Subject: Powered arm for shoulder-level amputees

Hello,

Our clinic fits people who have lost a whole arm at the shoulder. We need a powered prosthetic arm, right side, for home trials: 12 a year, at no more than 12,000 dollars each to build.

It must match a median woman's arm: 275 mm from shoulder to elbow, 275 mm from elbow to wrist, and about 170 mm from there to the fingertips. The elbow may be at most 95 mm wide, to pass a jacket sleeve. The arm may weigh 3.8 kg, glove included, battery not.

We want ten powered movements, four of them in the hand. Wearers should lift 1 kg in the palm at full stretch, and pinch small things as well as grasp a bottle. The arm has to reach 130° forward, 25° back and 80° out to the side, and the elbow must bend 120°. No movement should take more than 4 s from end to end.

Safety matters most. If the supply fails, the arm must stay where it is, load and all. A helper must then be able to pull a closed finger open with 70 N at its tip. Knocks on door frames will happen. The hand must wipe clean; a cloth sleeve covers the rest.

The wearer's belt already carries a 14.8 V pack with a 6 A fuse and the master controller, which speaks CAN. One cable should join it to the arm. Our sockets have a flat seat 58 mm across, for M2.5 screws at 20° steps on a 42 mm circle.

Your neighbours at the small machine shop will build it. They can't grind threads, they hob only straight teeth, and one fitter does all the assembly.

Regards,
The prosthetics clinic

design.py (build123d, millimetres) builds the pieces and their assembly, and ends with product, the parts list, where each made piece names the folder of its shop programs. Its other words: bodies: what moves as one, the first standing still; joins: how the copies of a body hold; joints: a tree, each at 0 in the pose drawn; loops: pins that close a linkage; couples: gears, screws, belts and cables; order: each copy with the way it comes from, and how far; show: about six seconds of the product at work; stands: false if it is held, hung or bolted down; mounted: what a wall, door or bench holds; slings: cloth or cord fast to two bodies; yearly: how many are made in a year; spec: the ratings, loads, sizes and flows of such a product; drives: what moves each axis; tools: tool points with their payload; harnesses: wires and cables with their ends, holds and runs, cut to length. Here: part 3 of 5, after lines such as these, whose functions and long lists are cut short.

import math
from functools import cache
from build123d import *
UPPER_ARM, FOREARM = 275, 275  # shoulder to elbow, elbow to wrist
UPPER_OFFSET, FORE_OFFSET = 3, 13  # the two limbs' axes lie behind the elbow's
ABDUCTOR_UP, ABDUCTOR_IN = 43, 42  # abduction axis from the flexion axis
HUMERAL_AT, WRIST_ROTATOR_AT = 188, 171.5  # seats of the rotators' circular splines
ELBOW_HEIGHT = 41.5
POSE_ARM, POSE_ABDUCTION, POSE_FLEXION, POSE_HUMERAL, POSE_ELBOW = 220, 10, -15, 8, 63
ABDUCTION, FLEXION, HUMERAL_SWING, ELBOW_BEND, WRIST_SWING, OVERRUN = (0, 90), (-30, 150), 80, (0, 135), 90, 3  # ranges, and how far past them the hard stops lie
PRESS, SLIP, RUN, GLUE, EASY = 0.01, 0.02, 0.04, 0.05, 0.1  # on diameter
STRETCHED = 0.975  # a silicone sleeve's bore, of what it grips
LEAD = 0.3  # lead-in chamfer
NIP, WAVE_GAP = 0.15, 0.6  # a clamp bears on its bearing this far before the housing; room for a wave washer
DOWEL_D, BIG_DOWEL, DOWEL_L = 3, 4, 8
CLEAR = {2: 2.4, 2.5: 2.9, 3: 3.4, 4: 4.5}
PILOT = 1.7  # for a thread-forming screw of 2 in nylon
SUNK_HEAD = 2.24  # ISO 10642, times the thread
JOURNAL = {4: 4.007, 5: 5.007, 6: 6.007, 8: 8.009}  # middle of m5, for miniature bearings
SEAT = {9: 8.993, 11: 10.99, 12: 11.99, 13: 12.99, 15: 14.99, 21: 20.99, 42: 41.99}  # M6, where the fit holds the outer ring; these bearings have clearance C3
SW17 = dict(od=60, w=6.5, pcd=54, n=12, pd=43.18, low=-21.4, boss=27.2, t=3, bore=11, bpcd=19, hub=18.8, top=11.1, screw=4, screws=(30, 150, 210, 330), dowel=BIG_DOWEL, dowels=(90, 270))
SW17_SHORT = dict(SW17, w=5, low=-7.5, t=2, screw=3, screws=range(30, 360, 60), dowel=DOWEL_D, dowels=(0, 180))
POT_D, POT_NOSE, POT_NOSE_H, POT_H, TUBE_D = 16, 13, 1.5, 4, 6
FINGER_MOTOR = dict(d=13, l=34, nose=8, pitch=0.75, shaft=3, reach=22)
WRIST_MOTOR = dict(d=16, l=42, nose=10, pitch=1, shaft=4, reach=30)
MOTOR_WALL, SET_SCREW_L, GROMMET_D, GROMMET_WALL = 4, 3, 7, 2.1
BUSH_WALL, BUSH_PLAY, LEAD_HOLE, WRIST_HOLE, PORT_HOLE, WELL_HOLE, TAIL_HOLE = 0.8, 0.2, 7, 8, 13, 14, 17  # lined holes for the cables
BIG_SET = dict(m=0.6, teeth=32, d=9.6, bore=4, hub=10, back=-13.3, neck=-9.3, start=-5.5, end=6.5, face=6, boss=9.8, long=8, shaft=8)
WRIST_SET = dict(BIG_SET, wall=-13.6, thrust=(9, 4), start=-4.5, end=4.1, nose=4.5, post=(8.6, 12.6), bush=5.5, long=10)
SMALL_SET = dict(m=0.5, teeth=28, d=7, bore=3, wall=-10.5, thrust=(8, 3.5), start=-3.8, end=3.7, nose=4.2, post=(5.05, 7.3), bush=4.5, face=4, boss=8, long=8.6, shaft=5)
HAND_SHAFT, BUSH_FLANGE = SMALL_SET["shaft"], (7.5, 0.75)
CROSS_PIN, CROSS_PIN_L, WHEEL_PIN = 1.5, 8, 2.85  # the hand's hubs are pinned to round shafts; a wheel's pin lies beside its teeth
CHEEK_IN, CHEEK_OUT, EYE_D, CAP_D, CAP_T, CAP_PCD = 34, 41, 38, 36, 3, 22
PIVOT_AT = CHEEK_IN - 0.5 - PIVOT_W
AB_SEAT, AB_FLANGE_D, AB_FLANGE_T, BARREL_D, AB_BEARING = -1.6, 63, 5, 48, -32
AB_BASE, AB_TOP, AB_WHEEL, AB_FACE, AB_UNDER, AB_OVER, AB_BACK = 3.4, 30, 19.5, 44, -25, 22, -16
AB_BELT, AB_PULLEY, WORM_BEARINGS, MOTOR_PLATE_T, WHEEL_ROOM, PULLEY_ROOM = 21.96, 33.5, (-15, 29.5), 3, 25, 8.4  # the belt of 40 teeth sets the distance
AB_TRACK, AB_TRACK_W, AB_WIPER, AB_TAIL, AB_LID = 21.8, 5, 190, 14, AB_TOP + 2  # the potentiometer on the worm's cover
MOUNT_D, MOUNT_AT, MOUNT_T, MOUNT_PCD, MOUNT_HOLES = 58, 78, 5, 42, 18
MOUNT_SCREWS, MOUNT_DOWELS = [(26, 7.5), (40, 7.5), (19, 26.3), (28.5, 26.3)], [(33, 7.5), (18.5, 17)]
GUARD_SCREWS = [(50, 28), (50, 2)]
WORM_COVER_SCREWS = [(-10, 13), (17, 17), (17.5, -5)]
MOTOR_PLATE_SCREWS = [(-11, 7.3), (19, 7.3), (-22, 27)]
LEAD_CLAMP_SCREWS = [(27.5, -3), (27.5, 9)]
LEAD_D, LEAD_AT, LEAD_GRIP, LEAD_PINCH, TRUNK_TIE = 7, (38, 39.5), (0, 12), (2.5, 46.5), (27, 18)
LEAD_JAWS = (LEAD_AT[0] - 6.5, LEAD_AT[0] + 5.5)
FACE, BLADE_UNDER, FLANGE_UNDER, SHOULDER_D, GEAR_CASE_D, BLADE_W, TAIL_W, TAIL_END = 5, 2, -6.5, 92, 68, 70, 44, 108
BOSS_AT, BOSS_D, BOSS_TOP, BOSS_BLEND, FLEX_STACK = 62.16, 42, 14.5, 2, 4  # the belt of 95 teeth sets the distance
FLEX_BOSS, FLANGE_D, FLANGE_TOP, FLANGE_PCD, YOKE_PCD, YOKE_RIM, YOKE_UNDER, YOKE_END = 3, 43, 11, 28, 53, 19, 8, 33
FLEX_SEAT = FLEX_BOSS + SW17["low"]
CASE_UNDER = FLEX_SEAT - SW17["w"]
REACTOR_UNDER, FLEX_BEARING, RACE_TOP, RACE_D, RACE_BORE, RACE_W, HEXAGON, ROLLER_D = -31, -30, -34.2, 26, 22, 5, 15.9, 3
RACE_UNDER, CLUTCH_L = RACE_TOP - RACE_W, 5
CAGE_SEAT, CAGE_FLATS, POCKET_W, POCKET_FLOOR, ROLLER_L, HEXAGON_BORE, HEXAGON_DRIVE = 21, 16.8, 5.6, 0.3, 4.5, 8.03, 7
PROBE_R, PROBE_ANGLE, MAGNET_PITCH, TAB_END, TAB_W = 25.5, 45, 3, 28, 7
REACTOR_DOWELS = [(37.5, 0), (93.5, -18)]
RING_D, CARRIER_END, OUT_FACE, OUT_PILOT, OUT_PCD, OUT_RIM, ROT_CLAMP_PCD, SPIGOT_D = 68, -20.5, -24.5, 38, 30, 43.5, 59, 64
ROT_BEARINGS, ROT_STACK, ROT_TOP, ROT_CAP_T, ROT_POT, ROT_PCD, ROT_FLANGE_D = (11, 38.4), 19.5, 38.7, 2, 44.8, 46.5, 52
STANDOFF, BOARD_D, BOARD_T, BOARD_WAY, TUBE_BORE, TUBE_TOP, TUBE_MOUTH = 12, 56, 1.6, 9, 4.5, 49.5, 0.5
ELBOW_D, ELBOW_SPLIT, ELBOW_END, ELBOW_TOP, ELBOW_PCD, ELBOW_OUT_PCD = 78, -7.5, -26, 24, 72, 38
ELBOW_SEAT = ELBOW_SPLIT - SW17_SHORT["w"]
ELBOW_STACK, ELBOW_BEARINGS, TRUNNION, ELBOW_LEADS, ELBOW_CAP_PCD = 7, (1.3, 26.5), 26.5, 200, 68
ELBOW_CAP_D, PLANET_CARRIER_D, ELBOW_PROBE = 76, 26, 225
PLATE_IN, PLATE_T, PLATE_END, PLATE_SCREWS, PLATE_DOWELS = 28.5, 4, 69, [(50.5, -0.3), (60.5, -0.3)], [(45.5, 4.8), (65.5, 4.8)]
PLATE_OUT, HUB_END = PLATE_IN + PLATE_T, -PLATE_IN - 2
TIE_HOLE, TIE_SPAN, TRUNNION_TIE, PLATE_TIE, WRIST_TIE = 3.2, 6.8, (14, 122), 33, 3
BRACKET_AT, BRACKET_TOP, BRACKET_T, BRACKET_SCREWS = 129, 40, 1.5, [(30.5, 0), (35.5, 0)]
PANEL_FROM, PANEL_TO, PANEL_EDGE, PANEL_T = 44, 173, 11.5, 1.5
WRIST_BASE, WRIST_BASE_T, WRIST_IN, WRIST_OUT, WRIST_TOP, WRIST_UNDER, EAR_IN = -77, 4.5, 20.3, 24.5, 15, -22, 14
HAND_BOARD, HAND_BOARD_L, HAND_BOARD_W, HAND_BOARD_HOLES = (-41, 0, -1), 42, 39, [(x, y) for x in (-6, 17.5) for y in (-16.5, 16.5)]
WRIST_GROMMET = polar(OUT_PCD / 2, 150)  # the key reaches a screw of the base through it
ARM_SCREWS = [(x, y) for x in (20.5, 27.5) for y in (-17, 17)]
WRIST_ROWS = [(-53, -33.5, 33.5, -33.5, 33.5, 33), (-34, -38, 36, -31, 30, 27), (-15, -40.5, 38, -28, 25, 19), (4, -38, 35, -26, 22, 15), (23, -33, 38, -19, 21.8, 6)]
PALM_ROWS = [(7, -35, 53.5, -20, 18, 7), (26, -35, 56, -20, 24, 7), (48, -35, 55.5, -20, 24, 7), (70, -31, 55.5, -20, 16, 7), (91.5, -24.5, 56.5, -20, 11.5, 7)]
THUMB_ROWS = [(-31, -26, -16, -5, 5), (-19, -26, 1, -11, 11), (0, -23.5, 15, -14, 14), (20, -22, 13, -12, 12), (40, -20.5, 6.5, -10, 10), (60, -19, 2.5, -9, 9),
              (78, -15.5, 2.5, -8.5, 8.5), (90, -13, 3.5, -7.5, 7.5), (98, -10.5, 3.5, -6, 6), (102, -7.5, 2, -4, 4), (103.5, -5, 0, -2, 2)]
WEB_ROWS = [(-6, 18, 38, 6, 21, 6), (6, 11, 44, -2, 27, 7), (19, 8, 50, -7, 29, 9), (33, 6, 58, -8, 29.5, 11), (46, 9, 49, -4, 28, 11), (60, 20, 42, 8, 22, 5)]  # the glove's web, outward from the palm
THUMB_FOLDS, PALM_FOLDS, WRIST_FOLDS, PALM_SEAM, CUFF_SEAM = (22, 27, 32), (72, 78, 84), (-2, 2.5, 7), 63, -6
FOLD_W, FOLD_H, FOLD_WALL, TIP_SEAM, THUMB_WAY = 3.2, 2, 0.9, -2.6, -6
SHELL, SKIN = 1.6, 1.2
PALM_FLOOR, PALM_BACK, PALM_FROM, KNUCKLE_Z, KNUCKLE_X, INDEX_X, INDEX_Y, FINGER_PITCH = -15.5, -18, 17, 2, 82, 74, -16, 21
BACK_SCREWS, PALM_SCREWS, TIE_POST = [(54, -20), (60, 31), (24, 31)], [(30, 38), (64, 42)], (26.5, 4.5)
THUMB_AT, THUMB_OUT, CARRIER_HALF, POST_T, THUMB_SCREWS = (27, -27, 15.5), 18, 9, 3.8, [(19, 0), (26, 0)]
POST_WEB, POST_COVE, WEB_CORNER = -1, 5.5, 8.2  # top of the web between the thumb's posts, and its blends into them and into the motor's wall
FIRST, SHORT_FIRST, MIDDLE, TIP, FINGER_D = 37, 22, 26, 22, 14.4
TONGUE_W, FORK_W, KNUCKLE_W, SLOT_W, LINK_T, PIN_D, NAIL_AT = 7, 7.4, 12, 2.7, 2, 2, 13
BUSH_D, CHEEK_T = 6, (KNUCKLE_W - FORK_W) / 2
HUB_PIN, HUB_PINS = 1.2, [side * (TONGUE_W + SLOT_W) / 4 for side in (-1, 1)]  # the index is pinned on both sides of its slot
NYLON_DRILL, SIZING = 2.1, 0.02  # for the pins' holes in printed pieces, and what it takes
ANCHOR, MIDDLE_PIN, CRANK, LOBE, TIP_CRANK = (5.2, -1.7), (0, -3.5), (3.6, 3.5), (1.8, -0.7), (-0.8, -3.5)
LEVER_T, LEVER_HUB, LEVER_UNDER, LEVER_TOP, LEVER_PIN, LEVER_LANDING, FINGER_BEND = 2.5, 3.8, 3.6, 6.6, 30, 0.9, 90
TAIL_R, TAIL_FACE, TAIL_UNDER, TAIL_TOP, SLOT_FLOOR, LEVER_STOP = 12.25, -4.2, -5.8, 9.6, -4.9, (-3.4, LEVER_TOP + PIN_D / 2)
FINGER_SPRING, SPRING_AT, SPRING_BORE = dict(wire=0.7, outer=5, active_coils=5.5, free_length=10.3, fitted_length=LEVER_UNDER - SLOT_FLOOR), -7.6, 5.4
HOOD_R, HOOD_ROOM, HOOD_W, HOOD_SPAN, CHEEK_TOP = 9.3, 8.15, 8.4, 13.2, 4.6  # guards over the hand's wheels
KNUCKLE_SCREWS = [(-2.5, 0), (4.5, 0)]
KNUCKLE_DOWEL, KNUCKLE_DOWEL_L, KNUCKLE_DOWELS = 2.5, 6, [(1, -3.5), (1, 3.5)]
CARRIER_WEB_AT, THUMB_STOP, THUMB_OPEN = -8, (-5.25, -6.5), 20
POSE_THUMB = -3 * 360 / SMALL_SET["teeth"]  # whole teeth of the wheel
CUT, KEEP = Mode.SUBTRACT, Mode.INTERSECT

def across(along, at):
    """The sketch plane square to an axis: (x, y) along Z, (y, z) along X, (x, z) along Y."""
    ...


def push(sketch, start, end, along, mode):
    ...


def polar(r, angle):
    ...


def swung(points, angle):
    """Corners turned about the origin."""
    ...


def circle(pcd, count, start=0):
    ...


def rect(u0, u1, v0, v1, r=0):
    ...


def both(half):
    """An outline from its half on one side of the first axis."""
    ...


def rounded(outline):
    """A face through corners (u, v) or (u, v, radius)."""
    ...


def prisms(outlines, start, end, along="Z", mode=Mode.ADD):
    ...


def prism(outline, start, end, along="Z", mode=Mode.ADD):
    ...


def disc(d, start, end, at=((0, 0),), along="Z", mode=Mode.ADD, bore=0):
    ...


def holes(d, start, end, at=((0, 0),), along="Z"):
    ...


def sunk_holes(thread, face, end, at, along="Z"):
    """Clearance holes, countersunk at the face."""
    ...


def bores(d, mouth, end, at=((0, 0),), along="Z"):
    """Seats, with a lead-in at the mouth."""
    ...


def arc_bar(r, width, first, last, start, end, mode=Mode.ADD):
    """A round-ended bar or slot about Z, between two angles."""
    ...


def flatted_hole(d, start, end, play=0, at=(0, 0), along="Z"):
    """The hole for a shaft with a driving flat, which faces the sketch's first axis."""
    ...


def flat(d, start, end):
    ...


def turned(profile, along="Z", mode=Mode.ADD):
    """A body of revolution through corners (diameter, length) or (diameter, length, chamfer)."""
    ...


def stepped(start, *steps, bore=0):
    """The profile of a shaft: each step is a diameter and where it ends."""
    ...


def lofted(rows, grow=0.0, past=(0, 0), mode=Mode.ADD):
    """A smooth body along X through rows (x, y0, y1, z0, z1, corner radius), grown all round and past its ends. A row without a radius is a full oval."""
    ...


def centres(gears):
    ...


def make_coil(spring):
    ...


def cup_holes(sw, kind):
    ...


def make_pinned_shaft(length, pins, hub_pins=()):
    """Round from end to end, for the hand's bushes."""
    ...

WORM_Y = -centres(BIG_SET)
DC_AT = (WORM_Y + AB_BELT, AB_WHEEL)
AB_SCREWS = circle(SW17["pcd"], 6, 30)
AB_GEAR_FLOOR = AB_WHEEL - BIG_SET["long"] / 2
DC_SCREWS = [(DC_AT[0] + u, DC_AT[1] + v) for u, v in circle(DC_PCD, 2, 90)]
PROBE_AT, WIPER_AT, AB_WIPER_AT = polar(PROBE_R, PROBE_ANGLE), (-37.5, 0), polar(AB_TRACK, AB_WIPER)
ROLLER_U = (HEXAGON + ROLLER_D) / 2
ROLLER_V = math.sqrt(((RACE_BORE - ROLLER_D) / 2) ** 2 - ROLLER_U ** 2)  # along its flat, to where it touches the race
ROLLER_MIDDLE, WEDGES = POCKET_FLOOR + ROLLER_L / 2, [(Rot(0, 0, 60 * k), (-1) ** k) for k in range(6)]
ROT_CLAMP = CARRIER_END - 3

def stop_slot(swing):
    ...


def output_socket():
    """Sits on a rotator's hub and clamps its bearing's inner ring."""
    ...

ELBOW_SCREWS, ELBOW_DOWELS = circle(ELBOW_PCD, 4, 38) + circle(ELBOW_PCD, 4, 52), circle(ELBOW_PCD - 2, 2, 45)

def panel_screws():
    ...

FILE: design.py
def make_forearm_panel():
    with BuildPart() as panel:
        disc(RING_D + 2 * PANEL_T, PANEL_FROM, PANEL_TO, along="X", bore=RING_D)
        prism(rect(PANEL_FROM, PANEL_TO, PANEL_EDGE, 50, 3), -40, 40, mode=KEEP)
        with Locations(*panel_screws()):
            CounterSinkHole(CLEAR[2] / 2, SUNK_HEAD, 3, 90)
    return panel.part


def make_blister(x0, x1, width, height):
    """A cap on the forearm's front inside."""
    with BuildPart() as cap:
        disc(RING_D + 2 * height, x0, x1, along="X")
        prism(rect(x0, x1, -width / 2, width / 2, 6), 0, 50, mode=KEEP)
        holes(RING_D + GLUE, x0, x1, along="X")
    return cap.part


def make_aerial_cap():
    blister = make_blister(92, 128, 26, 4.5)
    with BuildPart() as cap:
        disc(RING_D + 2, 120, 126, along="X", bore=RING_D + GLUE)  # a strap that lies round the tube
        prism(rect(120, 126, 0, 28), 0, 50, mode=KEEP)
        add(blister)
    return cap.part


def make_service_cap():
    return make_blister(148, 182, 20, 4.5)


# ---------------------------------------------------------------- wrist flexor

WRIST_MOTOR_FACE = WRIST_SET["wall"] - MOTOR_WALL
WRIST_COVER_X = WRIST_SET["wall"] - MOTOR_WALL / 2
WRIST_COVER_SCREWS = [((WRIST_COVER_X, 2), WRIST_TOP, 23.5), ((WRIST_COVER_X, 12), WRIST_UNDER, -26)]  # place, foot, head
BASE_SCREWS = [p for p in circle(OUT_PCD, 6, 90) if abs(p[0]) > 1]
HAND_BOARD_SCREWS = [(HAND_BOARD[0] + x, y) for x, y in HAND_BOARD_HOLES]


def make_wrist_ring():
    floor, end = OUT_FACE - 2, WRIST_ROTATOR_AT - FOREARM - WRIST_ROWS[0][0]
    with BuildPart() as ring:
        turned([(WRIST_HOLE, OUT_FACE - NIP), *output_socket(), (63, OUT_FACE + 0.5), (63, ROT_CLAMP - 8), (RING_D - 3, ROT_CLAMP - 8), (RING_D - 3, end + 7), (RING_D - 4, end + 6.5), (RING_D - 4, end),
                (63, end), (63, end - 2, LEAD), (61, end - 2), (61, floor), (WRIST_HOLE, floor)])
        holes(CLEAR[3], OUT_FACE, floor, circle(OUT_PCD, 6))
        stop_slot(WRIST_SWING)
    return ring.part

def make_wrist_support():
    wall, (post, post_end), axis = WRIST_SET["wall"], WRIST_SET["post"], -centres(WRIST_SET)
    base, worm = WRIST_BASE + WRIST_BASE_T, [(0, axis)]
    with BuildPart() as support:
        prism([(WRIST_BASE, -11.5), (-26, -11.5, 5), (WRIST_MOTOR_FACE - 1, WRIST_UNDER), (wall, WRIST_UNDER), (-6, -9, 5), (9, -9, 8.5), (9, 9, 8.5), (-6, 9, 5), (wall, WRIST_TOP),
               (WRIST_MOTOR_FACE - 1, WRIST_TOP), (-28, 6, 5), (-62, 6, 5), (base, 11.5), (WRIST_BASE, 11.5)], -WRIST_OUT, WRIST_OUT, "Y")
        prism(rect(wall, 20, -WRIST_IN, WRIST_IN, 3.2), -30, 30, mode=CUT)
        for start, end in ((HAND_BOARD[2], 30), (HAND_BOARD[2] - 3.4, -30)):
            prism(rect(base, WRIST_MOTOR_FACE, -WRIST_OUT + 2.5, WRIST_OUT - 2.5, 3.2), start, end, mode=CUT)
        prism(rect(base, WRIST_MOTOR_FACE, -14, 14, 3.2), -30, 30, mode=CUT)
        for side in (-1, 1):
            prism(rect(-40, 0, side * 19, side * 30), -14, -30, mode=CUT)
        prism(rect(wall - 1, post_end, -9, 9), axis - 4.4, axis + 4.4)  # a frame round the worm
        prism(rect(wall, post, -6.3, 6.3, 1.6), axis - 4.4, axis + 4.4, mode=CUT)
        holes(WRIST_SET["bush"], post, post_end, worm, "X")
        prism([(y, z, 3.2) for y, z in ((-2, 10.7), (17, 10.7), (17, axis + 4.4), (8.5, axis + 4.4), (6, -6.5), (-2, -6.5))], WRIST_MOTOR_FACE, wall, "X", CUT)
        holes(CLEAR[3], WRIST_MOTOR_FACE, wall, BASE_SCREWS[1:2], "X")
        holes(GROMMET_D, WRIST_MOTOR_FACE, wall, [WRIST_GROMMET], "X")
        holes(GROMMET_D + 3, WRIST_MOTOR_FACE + GROMMET_WALL, 0, [WRIST_GROMMET], "X")
        prism(rect(WRIST_GROMMET[0] - 2.3, WRIST_GROMMET[0] + 2.3, WRIST_GROMMET[1], 30), WRIST_MOTOR_FACE, wall, "X", CUT)  # the hand's leads lift out here, with their plugs on
        holes(WRIST_MOTOR["nose"], WRIST_MOTOR_FACE, wall, worm, "X")
        holes(2, WRIST_UNDER, axis, [(wall - MOTOR_WALL / 2, 0)])  # a set screw locks the motor's nose
        holes(WRIST_MOTOR["d"] + 1, WRIST_BASE, base, worm, "X")
        holes(WRIST_HOLE, WRIST_BASE, base, along="X")
        holes(CLEAR[3], WRIST_BASE, base, BASE_SCREWS, "X")
        holes(10.8, -WRIST_OUT, WRIST_OUT, along="Y")
        for side in (-1, 1):
            bores(SEAT[12], side * WRIST_OUT, side * (WRIST_OUT - 3.5), along="Y")
        holes(2, HAND_BOARD[2], HAND_BOARD[2] - 4, HAND_BOARD_SCREWS)
        for at, foot, _ in WRIST_COVER_SCREWS:
            holes(2, foot, foot - math.copysign(6, foot), [at])
    return support.part


def make_hand_board():
    with BuildPart() as board:
        prism(rect(-HAND_BOARD_L / 2, HAND_BOARD_L / 2, -HAND_BOARD_W / 2, HAND_BOARD_W / 2), 0, BOARD_T)
        holes(2.2, 0, BOARD_T, HAND_BOARD_HOLES)
    return board.part


def make_wrist_shaft():
    with BuildPart() as shaft:
        turned(stepped(-1, (9.5, 0), (JOURNAL[8], 2 * WRIST_OUT), (TUBE_D, 2 * WRIST_OUT + POT_H + POT_NOSE_H)))
        flat(8, 4, 2 * WRIST_OUT)
    return shaft.part


def make_output_arm():
    half = WRIST_IN - 0.3
    with BuildPart() as arm:
        prism([(-8, -8, 7.5), (8, -8, 5), (15, PALM_FLOOR), (31, PALM_FLOOR), (31, -8, 3), (5, 8, 7.5), (-8, 8, 7.5)], -half, half, "Y")
        prism(rect(-20, PALM_FROM + 3, -EAR_IN, EAR_IN, 3.2), -30, 30, mode=CUT)
        prism(rect(PALM_FROM + 6, 40, -EAR_IN, EAR_IN, 3.2), -30, 30, mode=CUT)
        prism(rect(0, 40, -EAR_IN, EAR_IN), PALM_FLOOR + 3, 30, mode=CUT)
        flatted_hole(8, -half, half, EASY, along="Y")
        holes(2.5, PALM_FLOOR, PALM_FLOOR + 7.3, ARM_SCREWS)
    return arm.part


def crease(gap):
    return [(gap - 11, -45), (gap - 11, -22, 6), (gap - 3, -12, 10), (gap + 2, 45)]


def wrist_mouth(gap=0.0, toward=30):
    """Cuts away what lies on one side of the wrist's crease."""
    prism([*crease(gap), (toward, 45), (toward, -45)], -40, 40, mode=CUT)


def make_wrist_shell(side):
    with BuildPart() as cover:
        lofted(WRIST_ROWS)
        lofted(WRIST_ROWS, -SHELL, (1, 1), CUT)
        wrist_mouth()
        prism([(-8, -40), (-5, -23), (3, -12), (9, -40)], -45, 45, "Y", CUT)  # the hand bends back here
        for at, foot, head in WRIST_COVER_SCREWS:
            out = math.copysign(1, head)
            disc(7, foot, head + 1.2 * out, [at])
            holes(SUNK_HEAD * 2, head, head + 5 * out, [at])
            sunk_holes(2, head, foot, [at])
        prism(rect(-41, -39, 8, 15, 0.9), -20, -40, mode=CUT)  # a vent in the back
        prism(rect(-60, 30, -50, 50), 0, side * 50, mode=KEEP)
    return cover.part


def make_wrist_cover():
    return make_wrist_shell(1)


def make_wrist_back_cover():
    return make_wrist_shell(-1)


# ---------------------------------------------------------------- hand

FINGERS = [(INDEX_X, INDEX_Y), *((KNUCKLE_X, INDEX_Y + k * FINGER_PITCH) for k in (1, 2, 3))]
FINGER_WHEELS = [(x, y + FINGER_PITCH / 2) for x, y in FINGERS[:2]]
FINGER_SCREWS, FINGER_DOWELS = ([(x + u, y + v) for x, y in FINGERS for u, v in pattern] for pattern in (KNUCKLE_SCREWS, KNUCKLE_DOWELS))
POST_END = CARRIER_HALF + 0.2 + POST_T
THUMB_WHEEL = POST_END + 0.2 + SMALL_SET["long"] / 2
# The guard over the thumb's wheel, from the thumb's axis: it stands on its motor's wall
GUARD_ENDS, GUARD_FOOT, GUARD_T = (POST_END + 1, THUMB_WHEEL + 5.8), 6.5 - centres(SMALL_SET), 2
GUARD_SCREW = (POST_END - 1.4, MOTOR_WALL / 2 - SMALL_SET["wall"])


def make_palm_frame():
    tx, ty, tz = THUMB_AT
    wall, (post, post_end), drop = SMALL_SET["wall"], SMALL_SET["post"], centres(SMALL_SET)
    wx, wz, inside = tx + THUMB_WHEEL, tz - drop, POST_END - POST_T
    with BuildPart() as frame:
        prism([(tx - POST_END, ty - 3), (62, ty - 2, 20), (INDEX_X + 8, -22, 3), (INDEX_X + 8, -5, 3.5), (KNUCKLE_X + 8, -1, 3), (KNUCKLE_X + 8, 53, 3), (PALM_FROM + 4, 52, 5), (PALM_FROM + 4, 26, 4),
               (PALM_FROM, 21, 3), (PALM_FROM, ty + 8, 3), (tx - POST_END, ty + 5)], PALM_BACK, PALM_FLOOR)
        prism([(ty - 3, PALM_FLOOR), (ty + 4, PALM_FLOOR), (ty + 4, tz + 4.2, 3.8), (ty - 4.2, tz + 4.2, 3.8), (ty - 4.2, tz - 5, 6), (ty - 3, tz - 12, 6)], tx - POST_END, tx + POST_END, "X")
        prism([(tx, ty), (tx + POST_END, ty), (tx + POST_END, ty - wall + MOTOR_WALL), (tx + inside, ty - wall + MOTOR_WALL), (tx + inside, ty + 4, WEB_CORNER), (tx, ty + 4)], PALM_FLOOR, wz - 4)
        prism(rect(tx - inside, tx + inside, POST_WEB, 40, POST_COVE), ty - 5, ty - wall, "Y", CUT)  # leaves the posts of the thumb's shaft, tied by a web under the thumb's leads
        holes(BUSH_D, tx - POST_END, tx + POST_END, [(ty, tz)], "X")
        prism(rect(tx + POST_END - POST_T, wx + 5.5, ty - wall, ty - wall + MOTOR_WALL), PALM_FLOOR, wz + 6.5)
        prism([(ty - wall + 1, PALM_FLOOR), (ty - wall + 1, wz), (ty - wall, wz), (ty - wall, wz - 9.3, 5.2), (ty - post, wz - 9.3, 5.2), (ty - post, wz + 3.8), (ty - post_end, wz + 3.8),
               (ty - post_end, wz - 7, 4), (ty - 3, PALM_FLOOR + 4, 5.2), (ty - 3, PALM_FLOOR)], tx + POST_END, wx + 5.5, "X")  # ties the worm's two ends to the nearer post
        holes(FINGER_MOTOR["nose"], ty - wall, ty - wall + MOTOR_WALL, [(wx, wz)], "Y")
        holes(2, wz, wz + 6.5, [(wx, ty - wall + MOTOR_WALL / 2)])  # a set screw locks each motor's nose
        holes(2, wz + 1, wz + 6.5, [(tx + GUARD_SCREW[0], ty + GUARD_SCREW[1])])
        holes(SMALL_SET["bush"], ty - post, ty - post_end, [(wx, wz)], "Y")
        for x, y in FINGER_WHEELS:
            prism(rect(x + wall - MOTOR_WALL, x + wall, y - 6.5, y + 6.5), PALM_FLOOR, KNUCKLE_Z - drop + 6.5)
            holes(FINGER_MOTOR["nose"], x + wall - MOTOR_WALL, x + wall, [(y, KNUCKLE_Z - drop)], "X")
            holes(2, KNUCKLE_Z - drop, KNUCKLE_Z - drop + 6.5, [(x + wall - MOTOR_WALL / 2, y)])
            prism(rect(x + post, x + post_end, y - 4, y + 4), PALM_FLOOR, KNUCKLE_Z - drop + 3.8)
            holes(SMALL_SET["bush"], x + post, x + post_end, [(y, KNUCKLE_Z - drop)], "X")
        prism(rect(TIE_POST[0] - 3, TIE_POST[0] + 3, TIE_POST[1] - 2, TIE_POST[1] + 2, 1), PALM_FLOOR, 4.5)
        holes(TIE_HOLE, TIE_POST[1] - 2, TIE_POST[1] + 2, [(TIE_POST[0], 0)], "Y")
        prisms([rect(35, 56, 22, 47, 4), rect(65, 75, 22, 37, 4), rect(36, 54, -9, 16, 4)], PALM_BACK, PALM_FLOOR, mode=CUT)
        sunk_holes(2, PALM_BACK, PALM_FLOOR, FINGER_SCREWS)
        holes(KNUCKLE_DOWEL - PRESS, PALM_BACK, PALM_FLOOR, FINGER_DOWELS)
        sunk_holes(2.5, PALM_BACK, PALM_FLOOR, ARM_SCREWS)
        holes(2, PALM_BACK, PALM_FLOOR, BACK_SCREWS + PALM_SCREWS)
    return frame.part


def palm_mouth(inset=0.0):
    prism([(-10, -50), (22 - inset, -50), (22 - inset, 41 - inset, 12 - inset), (-10, 41 - inset)], -40, 40, mode=CUT)


HOOD_RIB = (-13, -8.5)


def wheel_hood(*legs):
    """Keeps the glove off a wheel's teeth; its legs stand on the knuckles' cheeks."""
    with BuildPart() as hood:
        for side in legs:
            prism(rect(-2, 4, CHEEK_TOP, HOOD_R - 1), 0, side * HOOD_SPAN / 2, "Y")
        prism([(HOOD_RIB[0], CHEEK_TOP), (HOOD_RIB[0], HOOD_R), (HOOD_R, HOOD_R, HOOD_R), (HOOD_R, -3), (0, -3), (0, CHEEK_TOP)], -HOOD_W / 2, HOOD_W / 2, "Y")
        prism(rect(*HOOD_RIB, CHEEK_TOP, HOOD_R), -HOOD_SPAN / 2, HOOD_SPAN / 2, "Y")
        prism([(-HOOD_ROOM, -4), (HOOD_ROOM, -4), (HOOD_ROOM, HOOD_ROOM, 8), (-HOOD_ROOM, HOOD_ROOM, 8)], -SMALL_SET["face"] / 2 - 0.7, SMALL_SET["face"] / 2 + 0.7, "Y", CUT)
        prism(rect(-6.5, 6.5, -12, 6.5, 6.4), -FINGER_PITCH / 2 + KNUCKLE_W / 2, FINGER_PITCH / 2 - KNUCKLE_W / 2, "Y", CUT)  # clears the wheel's boss
    return hood.part


def make_palm_cover():
    hoods = [Pos(x, y, KNUCKLE_Z) * wheel_hood(*legs) for (x, y), legs in zip(FINGER_WHEELS, ((-1,), (-1, 1)))]
    with BuildPart() as cover:
        lofted(PALM_ROWS)
        lofted(PALM_ROWS, -SHELL, (-SHELL, 1), CUT)
        for (x, y), top in zip(FINGER_WHEELS, (19, 15.5)):
            back, front = (x + u for u in HOOD_RIB)
            prism([(back, KNUCKLE_Z + CHEEK_TOP), (front, KNUCKLE_Z + CHEEK_TOP), (front, top - 1.8), (back, top)], y - HOOD_SPAN / 2, y + HOOD_SPAN / 2, "Y")
        prism(rect(0, KNUCKLE_X - 10, -3, 70), PALM_FLOOR, 40, mode=KEEP)
        add(hoods)
        palm_mouth()
        for (x, y), top in zip(PALM_SCREWS, (23.6, 17.2)):
            disc(7, PALM_FLOOR, top, [(x, y)])
        holes(4.4, PALM_FLOOR + 2.5, 40, PALM_SCREWS)
        holes(CLEAR[2], PALM_FLOOR, 40, PALM_SCREWS)
    return cover.part


def guard_outline(r, foot):
    return [(-r, foot), (r, foot), (r, r, r - 0.1), (-r, r, r - 0.1)]


def make_thumb_guard():
    (start, end), (x, y) = GUARD_ENDS, GUARD_SCREW
    with BuildPart() as guard:
        prism(guard_outline(HOOD_R, GUARD_FOOT), start, end, "X")
        prism(rect(x - 2.4, end, HOOD_ROOM, y + 2.4, 1), GUARD_FOOT, GUARD_FOOT + GUARD_T)
        prism(guard_outline(HOOD_ROOM, GUARD_FOOT), start, end - 1.2, "X", CUT)
        holes(CLEAR[2], GUARD_FOOT, GUARD_FOOT + GUARD_T, [GUARD_SCREW, (THUMB_WHEEL, y)])  # the second fits over the motor's set screw, and keeps the guard from turning
    return guard.part


def make_back_cover():
    with BuildPart() as cover:
        lofted(PALM_ROWS)
        prism(rect(22, KNUCKLE_X + 8, -50, 70), -30, PALM_BACK, mode=KEEP)
        sunk_holes(2, PALM_ROWS[0][3], PALM_BACK, BACK_SCREWS)
        holes(3, PALM_BACK, PALM_BACK - 0.8, PALM_SCREWS)  # clear the screws' tips
    return cover.part


def make_plain_bush(length):
    with BuildPart() as bush:
        turned([(HAND_SHAFT, 0), (BUSH_D + 2 * PRESS, 0), (BUSH_D + 2 * PRESS, length, 0.2), (HAND_SHAFT, length)])
    return bush.part


def make_cheek_bush():
    return make_plain_bush(CHEEK_T)


def make_post_bush():
    return make_plain_bush(POST_T)


def make_knuckle():
    """Dowelled to the palm. A shaft runs in two bushes only: the long one beside its wheel and in the little finger's knuckle, with 0.5 of air round it in the other four cheeks."""
    foot = PALM_FLOOR - KNUCKLE_Z
    with BuildPart() as block:
        prism([(-5, foot), (8, foot), (8, CHEEK_TOP, 6), (-5, CHEEK_TOP, 4.5)], -KNUCKLE_W / 2, KNUCKLE_W / 2, "Y")
        prism(rect(-10, 10, -FORK_W / 2, FORK_W / 2), foot + 5, 10, mode=CUT)
        holes(BUSH_D, -10, 10, along="Y")
        holes(PIN_D + RUN, -10, 10, [ANCHOR], "Y")
        holes(2, foot, foot + 5, KNUCKLE_SCREWS)
        bores(KNUCKLE_DOWEL + SLIP, foot, foot + 4.2, KNUCKLE_DOWELS)
    return block.part


BARREL_FROM, BARREL_SHORT = 9.5, 8.5


def phalanx_tail():
    half = TONGUE_W / 2
    with BuildSketch(across("Y", -half)) as tail:
        add(rounded([(2, -3), (0, -4), (TAIL_FACE, -4, 1.6), (TAIL_FACE, TAIL_UNDER), (-13, TAIL_UNDER), (-13, TAIL_TOP), (LEVER_STOP[0] + 2, TAIL_TOP, 2), (LEVER_STOP[0] + 2, 4.4, 1.6), (2, 4.4)]))
        Circle(TAIL_R, mode=KEEP)
    push(tail.sketch, -half, half, "Y", Mode.ADD)
    holes(SPRING_BORE, SLOT_FLOOR, TAIL_TOP, [(SPRING_AT, 0)])
    holes(PIN_D + RUN, -half, half, [LEVER_STOP], "Y")
    prism(rect(-13, 0, -SLOT_W / 2, SLOT_W / 2), LEVER_LANDING, TAIL_TOP, mode=CUT)
    prism(rect(SPRING_AT + 0.5, 3, -SLOT_W / 2, SLOT_W / 2, 1.3), TAIL_UNDER, TAIL_TOP, mode=CUT)


def make_phalanx(length, pinned=False):
    """Its hub is pinned to the shaft, or turns on it and has a tail for the spring. Just past straight, its tongue stops on the link's anchor pin."""
    half = TONGUE_W / 2
    nose = [(-BARREL_SHORT - 1, -5.9), (2.4, -5.9, 2), (4.3, -2, 2), (4.3, 1.7, 2.3), (-BARREL_SHORT - 1, 1.7)]
    with BuildPart() as phalanx:
        disc(FINGER_D, BARREL_FROM, length - BARREL_SHORT, along="X")
        prism([(-4.1, -4, 4), (3.9, -4, 2.3), (3.9, -0.2, 1.3), (BARREL_FROM + 1, -0.2), (BARREL_FROM + 1, 4.4), (-4.1, 4.4, 4)], -half, half, "Y")
        disc(13.6, -half, half, along="Y", mode=CUT, bore=8.4)
        prism(rect(0, BARREL_FROM, -0.2, 4.4), -half, half, "Y")
        prism([(length + p[0], *p[1:]) for p in nose], -half, half, "Y")
        if pinned:
            holes(HUB_PIN, -5, 5, [(0, y) for y in HUB_PINS])
        else:
            phalanx_tail()
        prism(rect(TAIL_FACE, length + 10, -SLOT_W / 2, SLOT_W / 2), SLOT_FLOOR, 10, mode=CUT)
        holes(HAND_SHAFT, -half, half, along="Y")
        holes(PIN_D + RUN, -half, half, [(length, MIDDLE_PIN[1]), (length + LOBE[0], LOBE[1])], "Y")
    return phalanx.part


def make_first_phalanx():
    return make_phalanx(FIRST)


def make_short_phalanx():
    return make_phalanx(SHORT_FIRST)


def make_index_phalanx():
    return make_phalanx(SHORT_FIRST, pinned=True)


LEVER_HOLE = Plane((0, 0, 0), z_dir=(*polar(1, LEVER_PIN), 0)).location


def make_drive_lever():
    """The first finger to land waits while its spring rises from 0.08 to 0.16 N m, and the others go on; then the lever bears on the tail, and passes the worm's whole torque.
    It opens the finger by the pin over it."""
    eye = math.degrees(math.atan2(ANCHOR[1], ANCHOR[0]))
    with BuildPart() as lever:
        prism([(-11.2, LEVER_UNDER + 0.3), (-10.1, LEVER_UNDER), (-LEVER_HUB, LEVER_UNDER, 1.3), (-LEVER_HUB, -LEVER_HUB, 3), (LEVER_HUB, -LEVER_HUB), (LEVER_HUB, LEVER_TOP, 5), (-10, LEVER_TOP, 2)],
              -LEVER_T / 2, LEVER_T / 2)
        arc_bar(math.hypot(*ANCHOR), 4.6, eye - FINGER_BEND - OVERRUN, eye, -LEVER_T, LEVER_T, CUT)  # passes the link's eye
        holes(HAND_SHAFT, -LEVER_T, LEVER_T)
        with Locations(LEVER_HOLE):
            Cylinder(CROSS_PIN / 2, 10, mode=CUT)
    return lever.part


def make_finger_spring():
    return make_coil(FINGER_SPRING)


def make_middle_phalanx():
    with BuildPart() as phalanx:
        with BuildSketch():
            with Locations((MIDDLE / 2, 0)):
                SlotCenterToCenter(MIDDLE, FINGER_D)
            split(bisect_by=Plane.XZ)
        revolve(axis=Axis.X)
        for x0, x1 in ((-10, 7.8), (MIDDLE - 7, MIDDLE + 10)):
            prism(rect(x0, x1, -FORK_W / 2, FORK_W / 2), -10, 10, mode=CUT)
        prism(rect(0, MIDDLE, -SLOT_W / 2, SLOT_W / 2), -5.3, 10, mode=CUT)
        prism([(-10, 0.2), (4, 8), (-10, 8)], -10, 10, "Y", CUT)  # clears the first phalanx in a fist
        holes(NYLON_DRILL - SIZING, -10, 10, [MIDDLE_PIN, CRANK, (MIDDLE, 0)], "Y")
    return phalanx.part


def fingertip(start, grow, mode=Mode.ADD):
    r = FINGER_D / 2 + grow
    revolve(rounded([(start, 0), (TIP + grow, 0), (TIP + grow, r - 1, r - 1.6), (9, r), (start, r)]), Axis.X, mode=mode)


def make_tip_phalanx():
    with BuildPart() as phalanx:
        fingertip(7.6, 0)
        prism(rect(-3.8, 11, -6, 3.8, 2.5), -TONGUE_W / 2, TONGUE_W / 2, "Y")
        prism(rect(-10, 4, -SLOT_W / 2, SLOT_W / 2), -10, 10, mode=CUT)
        holes(NYLON_DRILL - SIZING, -10, 10, [(0, 0), TIP_CRANK], "Y")
        holes(PILOT, -10, 0.5, [(NAIL_AT, 0)])
    return phalanx.part


def link_length(pin, length, crank=CRANK):
    return math.dist(pin, (length + crank[0], crank[1]))


def make_link(length, relieved=False):
    with BuildPart() as link:
        with BuildSketch() as plan:
            Rectangle(length, 2.5, align=(Align.MIN, Align.CENTER))
            with Locations((0, 0), (length, 0)):
                Circle(2.1)
            fillet(plan.vertices().filter_by(lambda v: abs(v.Y) > 1), 1)
        extrude(amount=LINK_T)
        holes(PIN_D + RUN, 0, LINK_T, [(0, 0), (length, 0)])
        if relieved:
            holes(6.6, 0, LINK_T, [(3.6, 4.1)])  # passes the drive lever's hub in the fist
    return link.part


def make_first_link():
    return make_link(link_length(ANCHOR, FIRST))


def make_short_link():
    return make_link(link_length(ANCHOR, SHORT_FIRST), relieved=True)


def make_tip_link():
    return make_link(link_length(LOBE, MIDDLE, TIP_CRANK))


NAIL_T = 1.6
NAIL_TOP = FINGER_D / 2 + SKIN + NAIL_T - 0.2


def make_nail():
    with BuildPart() as nail:
        fingertip(0, SKIN + NAIL_T)
        prism(rect(NAIL_AT - 3.5, TIP - 0.5, -5, 5, 4), -3, -12, mode=KEEP)
        fingertip(0, SKIN, CUT)
        sunk_holes(2, -NAIL_TOP, 0, [(NAIL_AT, 0)])
        holes(SUNK_HEAD * 2, -NAIL_TOP, -12, [(NAIL_AT, 0)])
    return nail.part


KNUCKLE_HEAD, THUMB_HEAD, THUMB_CHEEK, THUMB_EAR, EAR_PIN = KNUCKLE_W / 2 + 0.1, POST_END + 0.1, 7, 10, 8.6


def make_knuckle_shaft():
    return make_pinned_shaft(2 * FINGER_PITCH + KNUCKLE_W + 0.1, [KNUCKLE_HEAD + y for y in (0, FINGER_PITCH, 1.5 * FINGER_PITCH + WHEEL_PIN, 2 * FINGER_PITCH)])


def make_short_shaft():
    return make_pinned_shaft(KNUCKLE_W + 0.3 + SMALL_SET["long"], [KNUCKLE_HEAD + FINGER_PITCH / 2 - WHEEL_PIN], [KNUCKLE_HEAD + y for y in HUB_PINS])


def make_thumb_shaft():
    return make_pinned_shaft(THUMB_HEAD + THUMB_WHEEL + SMALL_SET["long"] / 2, [THUMB_HEAD, THUMB_HEAD + THUMB_WHEEL - WHEEL_PIN])


def make_thumb_pivot():
    return make_pinned_shaft(2 * THUMB_EAR + 0.9, [THUMB_EAR - z for z in (EAR_PIN, WHEEL_PIN, -EAR_PIN)])


def make_thumb_carrier():
    with BuildPart() as carrier:
        prism(both([(5, 4, 3.5), (-7, THUMB_EAR, 3), (-THUMB_OUT - 6, THUMB_EAR)]), -CARRIER_HALF, CARRIER_HALF, "X")
        prism([(-CARRIER_HALF, 6), (CARRIER_HALF, 6), (CARRIER_HALF, -8, 4), (5, -THUMB_OUT - 5, 5), (-5, -THUMB_OUT - 5, 5), (-CARRIER_HALF, -8, 4)], -20, 20, mode=KEEP)
        prism(rect(-40, CARRIER_WEB_AT, -THUMB_CHEEK - 0.2, THUMB_CHEEK + 0.2), -20, 20, "X", CUT)
        holes(HAND_SHAFT, -20, 20, along="X")
        holes(HAND_SHAFT, -20, 20, [(0, -THUMB_OUT)])
        holes(CROSS_PIN, -20, 20)
        holes(CROSS_PIN, -20, 20, [(-THUMB_OUT, side * EAR_PIN) for side in (-1, 1)], "X")
        holes(PIN_D + RUN, -CARRIER_HALF, 0.2, [THUMB_STOP], "X")  # for the pin that meets the palm's post
    return carrier.part


def make_metacarpal():
    wall, (post, post_end), worm = -SMALL_SET["wall"], SMALL_SET["post"], -centres(SMALL_SET)
    face, gap = wall + MOTOR_WALL, SMALL_SET["long"] / 2 + 0.2
    heel = swung([(x, THUMB_OUT + CARRIER_WEB_AT) for x in (-4, -8)], THUMB_OPEN + OVERRUN - POSE_THUMB)  # meets the carrier's web when the thumb is open
    with BuildPart() as bone:
        prism([(-6, 5.5, 5), *heel, (-post_end, worm + 4.5, 1.6), (-post_end, worm - 3.8), (-post, worm - 3.8), (-post, -4.8, 1.6), (wall, -4.8, 1.6), (wall, worm - 6.5), (face, worm - 6.5), (face, -3), (30, -3, 2), (30, 3, 2),
               (face, 3, 5), (6, 5.5, 5)], -THUMB_CHEEK, THUMB_CHEEK)
        prism(rect(-15, wall, -gap, gap), worm + 3.8, 10, "Y", CUT)
        prism(rect(face, 40, -20, 10), -THUMB_CHEEK, 2.5, mode=CUT)
        holes(BUSH_D, -10, 10)
        holes(FINGER_MOTOR["nose"], wall, face, [(worm, 0)], "X")
        holes(2, worm, worm - 6.5, [(wall + MOTOR_WALL / 2, 0)], "Y")
        holes(SMALL_SET["bush"], -post, -post_end, [(worm, 0)], "X")
        holes(2, 0, THUMB_CHEEK, THUMB_SCREWS)
    return bone.part


THUMB_NAIL, THUMB_NAIL_TOP, THUMB_WIRES, THUMB_TIE = (88, -6), 10.3, (20, -1), -7


def make_thumb():
    face, worm = MOTOR_WALL - SMALL_SET["wall"], -centres(SMALL_SET)
    with BuildPart() as thumb:
        lofted(THUMB_ROWS)
        prism(rect(-40, face, -40, 40), -20, 20, mode=CUT)  # bears on the motor's wall in a grip
        holes(FINGER_MOTOR["d"] + 0.6, face, face + FINGER_MOTOR["l"] + 1, [(worm, 0)], "X")
        prism(rect(0, 30.3, -9, 4.3), -3, THUMB_CHEEK, mode=CUT)
        prism(rect(face, face + FINGER_MOTOR["l"] + 14, -15, 0, 4), -3.5, 3.5, mode=CUT)  # the leads turn here
        prism(rect(0, THUMB_WIRES[0] + 3, THUMB_WIRES[1] - 2, THUMB_WIRES[1] + 2, 1.9), 0, -20, mode=CUT)
        prisms([rect(x - 0.7, x + 0.7, THUMB_TIE - 1.6, THUMB_TIE + 1.6) for x in (THUMB_WIRES[0] - 2.2, THUMB_WIRES[0] + 2.2)], THUMB_WIRES[1], 10, "Y", CUT)  # for a cable tie
        prism(rect(0, 65, 3.6, 30), -20, 20, mode=CUT)  # the web is glove alone, and folds in the key grip
        holes(4.4, THUMB_CHEEK + 1.5, 20, THUMB_SCREWS)
        holes(CLEAR[2], 0, 20, THUMB_SCREWS)
        holes(PILOT, 0, 20, [THUMB_NAIL])
    return thumb.part


def make_thumb_nail():
    x, y = THUMB_NAIL
    with BuildPart() as nail:
        prism([(x - 5, y - 7, 5), (x + 14, y - 3, 5), (x + 14, y + 9, 5), (x - 5, y + 6, 5)], 3.5, 20)
        lofted(THUMB_ROWS, SKIN + 1.5, (0, SKIN + 1.5), KEEP)
        lofted(THUMB_ROWS, SKIN, (0, SKIN), CUT)
        sunk_holes(2, THUMB_NAIL_TOP, 0, [THUMB_NAIL])
        holes(SUNK_HEAD * 2, THUMB_NAIL_TOP, 20, [THUMB_NAIL])
    return nail.part


# ---------------------------------------------------------------- glove: moulded in sections that strip off their cores, and bonded into one closed skin

STRETCH = 0.08  # on diameter


def cuff_form(grow):
    end, neck = WRIST_ROWS[0][0], RING_D - 3 - STRETCH + 2 * grow
    with BuildPart() as form:
        lofted(WRIST_ROWS, grow)
        turned([(0, end - 17), (neck, end - 17), (neck, end - 7), (2 * (WRIST_ROWS[0][2] + grow) - 0.2, end), (0, end)], "X")
    return form.part


def make_glove_cuff():
    outside, inside = cuff_form(SKIN), cuff_form(0)
    with BuildPart() as cuff:
        add(outside)
        add(inside, mode=CUT)
        wrist_mouth(CUFF_SEAM)
    return cuff.part


def palm_form(grow):
    (x, y, z), room = THUMB_AT, grow + EASY
    with BuildPart() as form:
        lofted(PALM_ROWS, grow, (grow, 0))
        palm_mouth(grow)
        lofted(WRIST_ROWS, grow)
        prism([(y + u, z + v, *r) for u, v, *r in guard_outline(HOOD_R + room, -z - room)], x + GUARD_ENDS[0] - room, x + GUARD_ENDS[1] + room, "X")  # over the thumb's guard, inside the web
    return form.part


def wrist_folds(grow, inset):
    with BuildPart() as folds:
        lofted(WRIST_ROWS, grow + FOLD_H)
        prisms([[*crease(x + inset), *reversed(crease(x + FOLD_W - inset))] for x in WRIST_FOLDS], -40, 40, mode=KEEP)
        prism(rect(-40, 40, -50, inset - 26), -40, 40, mode=CUT)  # they run out at the thumb
    return folds.part


def make_glove_palm():
    """Its bellows unfold by 12 on the outside of the bent wrist, and the silicone stretches for the rest."""
    outside, inside, ridges, grooves = palm_form(SKIN), palm_form(0), wrist_folds(SKIN, 0), wrist_folds(0, FOLD_WALL)
    x = THUMB_AT[0]
    with BuildPart() as glove:
        add([outside, ridges])
        add([inside, grooves], mode=CUT)
        wrist_mouth(CUFF_SEAM, -60)
        prism(rect(PALM_SEAM, 110, -50, 70), -40, 40, mode=CUT)
        prism([(x - POST_END, -50), (x + CARRIER_HALF + 0.6, -50), (x + CARRIER_HALF + 0.6, THUMB_WAY, 5), (x - POST_END, THUMB_WAY, 8)], -3, 40, mode=CUT)  # opens into the thumb's web
    return glove.part


def knuckle_form(grow):
    wall = min(grow, SKIN)
    with BuildPart() as form:
        lofted(PALM_ROWS, grow, (0, wall))
        prism(rect(0, PALM_SEAM, -50, 70), -40, 40, mode=CUT)
        prism(rect(INDEX_X + BARREL_FROM + wall, 110, -50, INDEX_Y + FINGER_PITCH / 2 + 1 - wall, 2.5 - wall), wall - 9, 40, mode=CUT)  # steps back to the index's root
    return form.part


def make_glove_knuckles():
    ridges, outside, inside = knuckle_form(SKIN + 0.9), knuckle_form(SKIN), knuckle_form(0)
    with BuildPart() as glove:
        add(ridges)
        prisms([[(x - 7, -40), (x - 4, -40), (x + 6, 60), (x + 3, 60)] for x in PALM_FOLDS], -8, 30, mode=KEEP)
        add(outside)
        add(inside, mode=CUT)
        for x, y in FINGERS:
            holes(FINGER_D - STRETCH, x + 8, 110, [(y, KNUCKLE_Z)], "X")
    return glove.part


def seen_from_thumb(shape):
    """A shape of the palm's, in the thumb's coordinates."""
    return (Pos(THUMB_AT) * Pos(0, -THUMB_OUT) * Rot(0, 0, POSE_THUMB)).inverse() * shape


def thumb_form(grow):
    with BuildPart() as web:
        lofted(WEB_ROWS, grow, (grow, grow))
    with BuildPart() as form:
        lofted(THUMB_ROWS, grow, (grow, grow))
        add(seen_from_thumb(Rot(0, 0, -90) * web.part))
    return form.part


def make_glove_thumb():
    """Its web runs down onto the palm's skin, round the thumb's carrier and leads."""
    outside, inside, palm = thumb_form(SKIN), thumb_form(0), seen_from_thumb(palm_form(SKIN))
    with BuildPart() as glove:
        lofted(THUMB_ROWS, SKIN + 0.7)
        prisms([rect(x - 1, x + 1, -40, 40) for x in THUMB_FOLDS], -30, 30, mode=KEEP)
        add(outside)
        add([inside, palm], mode=CUT)
        holes(CLEAR[2], 0, 20, [THUMB_NAIL])
    return glove.part


def make_sleeve(length, belly):
    start, end, r = BARREL_FROM + SKIN, length + MIDDLE + TIP_SEAM, FINGER_D / 2 + SKIN
    with BuildPart() as sleeve:
        with BuildSketch():
            with BuildLine():
                Polyline((start, r), (start, STRETCHED * FINGER_D / 2), (length - BARREL_SHORT, STRETCHED * FINGER_D / 2), (length - 4, (FINGER_D - STRETCH) / 2), (end, (FINGER_D - STRETCH) / 2), (end, r))
                ThreePointArc((end, r), ((start + end) / 2, belly / 2), (start, r))
            make_face()
        revolve(axis=Axis.X)
    return sleeve.part


def make_glove_first():
    return make_sleeve(FIRST, 20)


def make_glove_short():
    return make_sleeve(SHORT_FIRST, 17.8)


def make_glove_tip():
    with BuildPart() as sleeve:
        fingertip(TIP_SEAM, SKIN)
        fingertip(TIP_SEAM, -STRETCH / 2, CUT)
        holes(CLEAR[2], 0, -12, [(NAIL_AT, 0)])
    return sleeve.part


# ---------------------------------------------------------------- places

def facing(at, z, x=None):
    return Plane(origin=Vector(*at), z_dir=Vector(*z), **({"x_dir": Vector(*x)} if x else {})).location


PX, NX, PY, NY, PZ, NZ = (1, 0, 0), (-1, 0, 0), (0, 1, 0), (0, -1, 0), (0, 0, 1), (0, 0, -1)
ORIGIN, FLIP, SIDE = (0, 0, 0), Rot(180, 0, 0), Plane.XZ.location

VIEW = Pos(0, 0, ELBOW_HEIGHT) * SIDE
ELBOW = VIEW * Rot(0, 0, POSE_ARM)

HUMERUS = ELBOW * Pos(-UPPER_ARM, UPPER_OFFSET)
SHOULDER = HUMERUS * Rot(POSE_HUMERAL, 0, 0)
YOKE = SHOULDER * Rot(0, 0, 180 + POSE_FLEXION)
EYE = YOKE * facing((ABDUCTOR_UP, 0, ABDUCTOR_IN), PY, PZ)
BASE = EYE * Rot(0, 0, POSE_ABDUCTION)
FORE = ELBOW * Rot(0, 0, -POSE_ELBOW)
TUBE = FORE * Pos(0, FORE_OFFSET)
HAND = TUBE * Pos(FOREARM, 0)
HUMERAL, HUMERAL_OUT = (link * facing((HUMERAL_AT, 0, 0), NX, PZ) for link in (SHOULDER, HUMERUS))
WRIST = TUBE * facing((WRIST_ROTATOR_AT, 0, 0), NX, PZ)
ROTATORS, OUTPUTS = (HUMERAL, WRIST), (HUMERAL_OUT, WRIST)
CARRIER = HAND * Pos(THUMB_AT)
THUMB_PIVOT = CARRIER * Pos(0, -THUMB_OUT)
THUMB = THUMB_PIVOT * Rot(0, 0, POSE_THUMB)

AB_WAVE = BASE * Rot(0, 0, -90 / BIG_SET["teeth"])
AB_WORM = BASE * facing((0, WORM_Y, AB_WHEEL), PX, PZ)
AB_MOTOR = BASE * facing((AB_FACE + MOTOR_PLATE_T, *DC_AT), PX, PY)
FLEX_GEAR = SHOULDER * Pos(0, 0, FLEX_SEAT) * FLIP
FLEX_OUT = YOKE * Pos(0, 0, FLEX_SEAT) * FLIP
FLEX_MOTOR = SHOULDER * Pos(BOSS_AT, 0)
CLUTCH = SHOULDER * Pos(0, 0, RACE_UNDER)
ELBOW_GEAR = ELBOW * Pos(0, 0, ELBOW_SEAT)
SPIDERS = (FLEX_GEAR * Pos(0, 0, SW17["w"]), ELBOW * Pos(0, 0, ELBOW_SPLIT) * Rot(0, 0, ELBOW_PROBE + PROBE_ANGLE))
PROBES = (SHOULDER * Pos(*PROBE_AT, REACTOR_UNDER), ELBOW * Pos(*polar(PROBE_R, ELBOW_PROBE), ELBOW_SPLIT + 6) * FLIP)
STATORS = (FLEX_MOTOR * Pos(0, 0, FLEX_STACK) * FLIP, HUMERAL * Pos(0, 0, ROT_STACK), WRIST * Pos(0, 0, ROT_STACK))
ELBOW_STATOR = ELBOW * Pos(0, 0, ELBOW_STACK)
BOARD_AT = ROT_TOP + ROT_CAP_T + STANDOFF
BRAKE_LEAD = HUMERAL * Rot(0, 0, 240)
ELBOW_POT, BRACKET = Pos(0, 0, BRACKET_TOP) * FLIP, FORE * Rot(0, 0, BRACKET_AT)
WRIST_POT = HAND * facing((0, WRIST_OUT + POT_H, 0), NY, PX)

# Worm meshes: the wheel turns about z, the worm lies along x below it
WRIST_MESH = HAND * SIDE
HAND_MESHES = [*(HAND * Pos(x, y, KNUCKLE_Z) * SIDE for x, y in FINGER_WHEELS), CARRIER * facing((THUMB_WHEEL, 0, 0), NX, NY), THUMB * Rot(0, 180, 0)]
WRIST_WORM = WRIST_MESH * facing((0, -centres(BIG_SET), 0), PX, PY)
HAND_WHEELS = [*HAND_MESHES[:2], HAND_MESHES[2] * Rot(0, 0, 180), THUMB_PIVOT * Rot(0, 0, -90)]
HAND_HUBS = [wheel * Rot(0, 0, (LEVER_PIN - 90) * (k == 1)) for k, wheel in enumerate(HAND_WHEELS)]
HAND_WORMS = [mesh * facing((0, -centres(SMALL_SET), 0), PX, PY) for mesh in HAND_MESHES]
WRIST_THRUSTS = [WRIST_WORM * Pos(0, 0, WRIST_SET["wall"]), WRIST_WORM * Pos(0, 0, WRIST_SET["post"][0]) * FLIP]
HAND_THRUSTS = [worm * Pos(0, 0, SMALL_SET["wall"]) for worm in HAND_WORMS]
WRIST_DRIVE = WRIST_WORM * Pos(0, 0, WRIST_MOTOR_FACE)
HAND_DRIVES = [worm * Pos(0, 0, SMALL_SET["wall"] - MOTOR_WALL) for worm in HAND_WORMS]
NOSE_SCREWS = [place * facing((side * (motor["nose"] / 2 + SET_SCREW_L), 0, MOTOR_WALL / 2), (side, 0, 0))
               for place, motor, side in zip((*HAND_DRIVES, WRIST_DRIVE), (*[FINGER_MOTOR] * 4, WRIST_MOTOR), (1, 1, 1, -1, -1))]


def finger(at, length):
    """Places of a finger's three phalanges."""
    return [HAND * Pos(*at, KNUCKLE_Z) * Pos(x, 0) for x in (0, length, length + MIDDLE)]


FINGER_NAMES, FIRST_LENGTHS = ("index", "middle", "ring", "little"), (SHORT_FIRST, FIRST, FIRST, SHORT_FIRST)
FIRSTS, MIDDLES, TIPS = zip(*map(finger, FINGERS, FIRST_LENGTHS))
LEVERS = [place * SIDE for place in FIRSTS[1:]]
LEVER_STOPS = [place * Pos(LEVER_STOP[0], 0, LEVER_STOP[1]) for place in FIRSTS[1:]]
ANCHORS = [place * Pos(ANCHOR[0], 0, ANCHOR[1]) for place in FIRSTS]
LOBES = [place * Pos(length + LOBE[0], 0, LOBE[1]) for place, length in zip(FIRSTS, FIRST_LENGTHS)]
MIDDLE_PINS, MIDDLE_CRANKS, TIP_CRANKS = ([place * Pos(x, 0, z) for place in places] for places, (x, z) in ((MIDDLES, MIDDLE_PIN), (MIDDLES, CRANK), (TIPS, TIP_CRANK)))


def point(place, *at):
    return [round(v, 4) for v in (place * Pos(*(at or ORIGIN))).position]


def way(place, along, length=1):
    return [round(v * length, 6) for v in (place * Pos(*along)).position - place.position]


def link_place(start, end):
    return facing(point(start, 0, LINK_T / 2, 0), way(start, NY), end.position - start.position)


def up(place, *heights):
    return [place * Pos(0, 0, z) for z in heights]


def heads(place, points, at, side=1, along="Z"):
    """Places of screws whose heads bear at that height and look to that side."""
    return [place * facing(across(along, at).from_local_coords(p), [side * (along == k) for k in "XYZ"]) for p in points]


def radial_heads(place, z, r):
    return [head for along in "XY" for side in (1, -1) for head in heads(place, [(0, z)], side * r, side, along)]


def cup_screws(place, sw):
    return heads(place, cup_holes(sw, "screws"), sw["low"] + sw["t"])


def cup_dowels(place, sw, proud=0):
    return heads(place, cup_holes(sw, "dowels"), sw["low"] + sw["t"] + proud - DOWEL_L)


AB_CUP, ELBOW_CUP = EYE * Pos(0, 0, AB_SEAT), FORE * Pos(0, 0, ELBOW_SEAT)
DOWELS = [*heads(SHOULDER, REACTOR_DOWELS, CASE_UNDER - DOWEL_L / 2), *heads(ELBOW, ELBOW_DOWELS, ELBOW_SPLIT - DOWEL_L / 2), *heads(FORE, PLATE_DOWELS, -PLATE_OUT), *cup_dowels(ELBOW_CUP, SW17_SHORT, 0.5)]
BIG_DOWELS = [*heads(BASE, MOUNT_DOWELS, AB_UNDER - DOWEL_L / 2, 1, "Y"), *cup_dowels(AB_CUP, SW17), *cup_dowels(FLEX_OUT, SW17)]
ROLLERS = [CLUTCH * turn * Pos(ROLLER_U, side * ROLLER_V, POCKET_FLOOR) for turn, side in WEDGES]
ROLLER_SPRINGS = [CLUTCH * turn * facing((ROLLER_U - 0.15, side * (ROLLER_V - ROLLER_D / 2), ROLLER_MIDDLE), (0, -side, 0)) for turn, side in WEDGES]
CHEEK_BUSHES = [*(FIRSTS[k] * facing((0, side * KNUCKLE_W / 2, 0), (0, -side, 0)) for k, side in ((0, -1), (0, 1), (1, 1), (3, -1))), *(THUMB * facing((0, 0, side * THUMB_CHEEK), (0, 0, -side)) for side in (-1, 1))]
POST_BUSHES = [CARRIER * facing((side * POST_END, 0, 0), (-side, 0, 0)) for side in (-1, 1)]
CROSS_PINS = [*(wheel * facing((0, 0, WHEEL_PIN), out) for wheel, out in zip(HAND_HUBS, (PY, PY, NY, PY))), CARRIER, *(THUMB_PIVOT * facing((0, 0, side * EAR_PIN), PX) for side in (-1, 1)),
              *(lever * LEVER_HOLE for lever in LEVERS)]

BEARING_PLACES = {
    "Worm bearing": ("684", up(AB_WORM, *WORM_BEARINGS)),
    "Abductor shaft bearing": ("MR128", up(BASE, AB_GEAR_FLOOR - 3.5, AB_GEAR_FLOOR + BIG_SET["long"])),
    "Abductor main bearing": ("6806", up(BASE, AB_BEARING)),
    "Abductor pivot bearing": ("6801", up(BASE, PIVOT_AT)),
    "Shoulder main bearing": ("RA6008", up(SHOULDER, FACE - 8)),
    "Flange bearing": ("686", up(SHOULDER, FLANGE_TOP - 5)),
    "Flexor shaft bearing": ("MR128", up(SHOULDER, FLEX_BEARING - 3.5)),
    "Boss bearing": ("684", up(FLEX_MOTOR, FLEX_STACK + 4.5)),
    "Pulley bearing": ("685", up(FLEX_MOTOR, RACE_UNDER + 1.5)),
    "Rotator main bearing": ("6808", [place * Pos(0, 0, CARRIER_END) for place in ROTATORS]),
    "Rotator shaft bearing": ("6700", [seat for place in ROTATORS for seat in up(place, *ROT_BEARINGS)]),
    "Elbow main bearing": ("RA5008", up(ELBOW, ELBOW_END)),
    "Planet carrier bearing": ("684", [ELBOW_GEAR]),
    "Elbow rotor bearing": ("685", up(ELBOW, ELBOW_BEARINGS[0])),
    "Elbow cap bearing": ("684", up(ELBOW, ELBOW_BEARINGS[1])),
    "Trunnion bearing": ("6708", up(ELBOW, TRUNNION)),
    "Wrist bearing": ("MR128", up(WRIST_MESH, WRIST_OUT - 3.5, -WRIST_OUT)),
}

CAP, SUNK = "ISO4762", "ISO10642"
SCREWS = {  # standard, thread, length, places; those in metal are set with medium threadlocker
    "Mount screw": (SUNK, 4, 12, heads(BASE, MOUNT_SCREWS, AB_UNDER - MOUNT_T, -1, "Y")),
    "Guard screw": (SUNK, 2, 8, heads(BASE, GUARD_SCREWS, AB_UNDER - MOUNT_T - 3, -1, "Y")),
    "Worm cover screw": (SUNK, 2.5, 6, heads(BASE, WORM_COVER_SCREWS, AB_LID)),
    "Lead clamp screw": (SUNK, 2.5, 8, heads(BASE, LEAD_CLAMP_SCREWS, AB_TOP + 3)),
    "Pinch screw": (CAP, 2.5, 16, heads(BASE, [LEAD_PINCH], LEAD_JAWS[0], -1, "X")),
    "Motor screw": (SUNK, 2.5, 6, heads(BASE, DC_SCREWS, AB_FACE, -1, "X")),
    "Motor plate screw": (CAP, 2.5, 8, heads(BASE, MOTOR_PLATE_SCREWS, AB_FACE + MOTOR_PLATE_T, 1, "X")),
    "Barrel screw": (CAP, 3, 16, heads(BASE, AB_SCREWS, AB_SEAT - AB_FLANGE_T, -1)),
    "Rear pivot screw": (SUNK, 4, 16, heads(EYE * FLIP, circle(CAP_PCD, 6), CHEEK_OUT + CAP_T)),
    "Front pivot screw": (SUNK, 4, 10, heads(EYE, circle(CAP_PCD, 6), CHEEK_OUT + CAP_T)),
    "Cup screw": (CAP, 4, 8, [*cup_screws(AB_CUP, SW17), *cup_screws(FLEX_OUT, SW17)]),
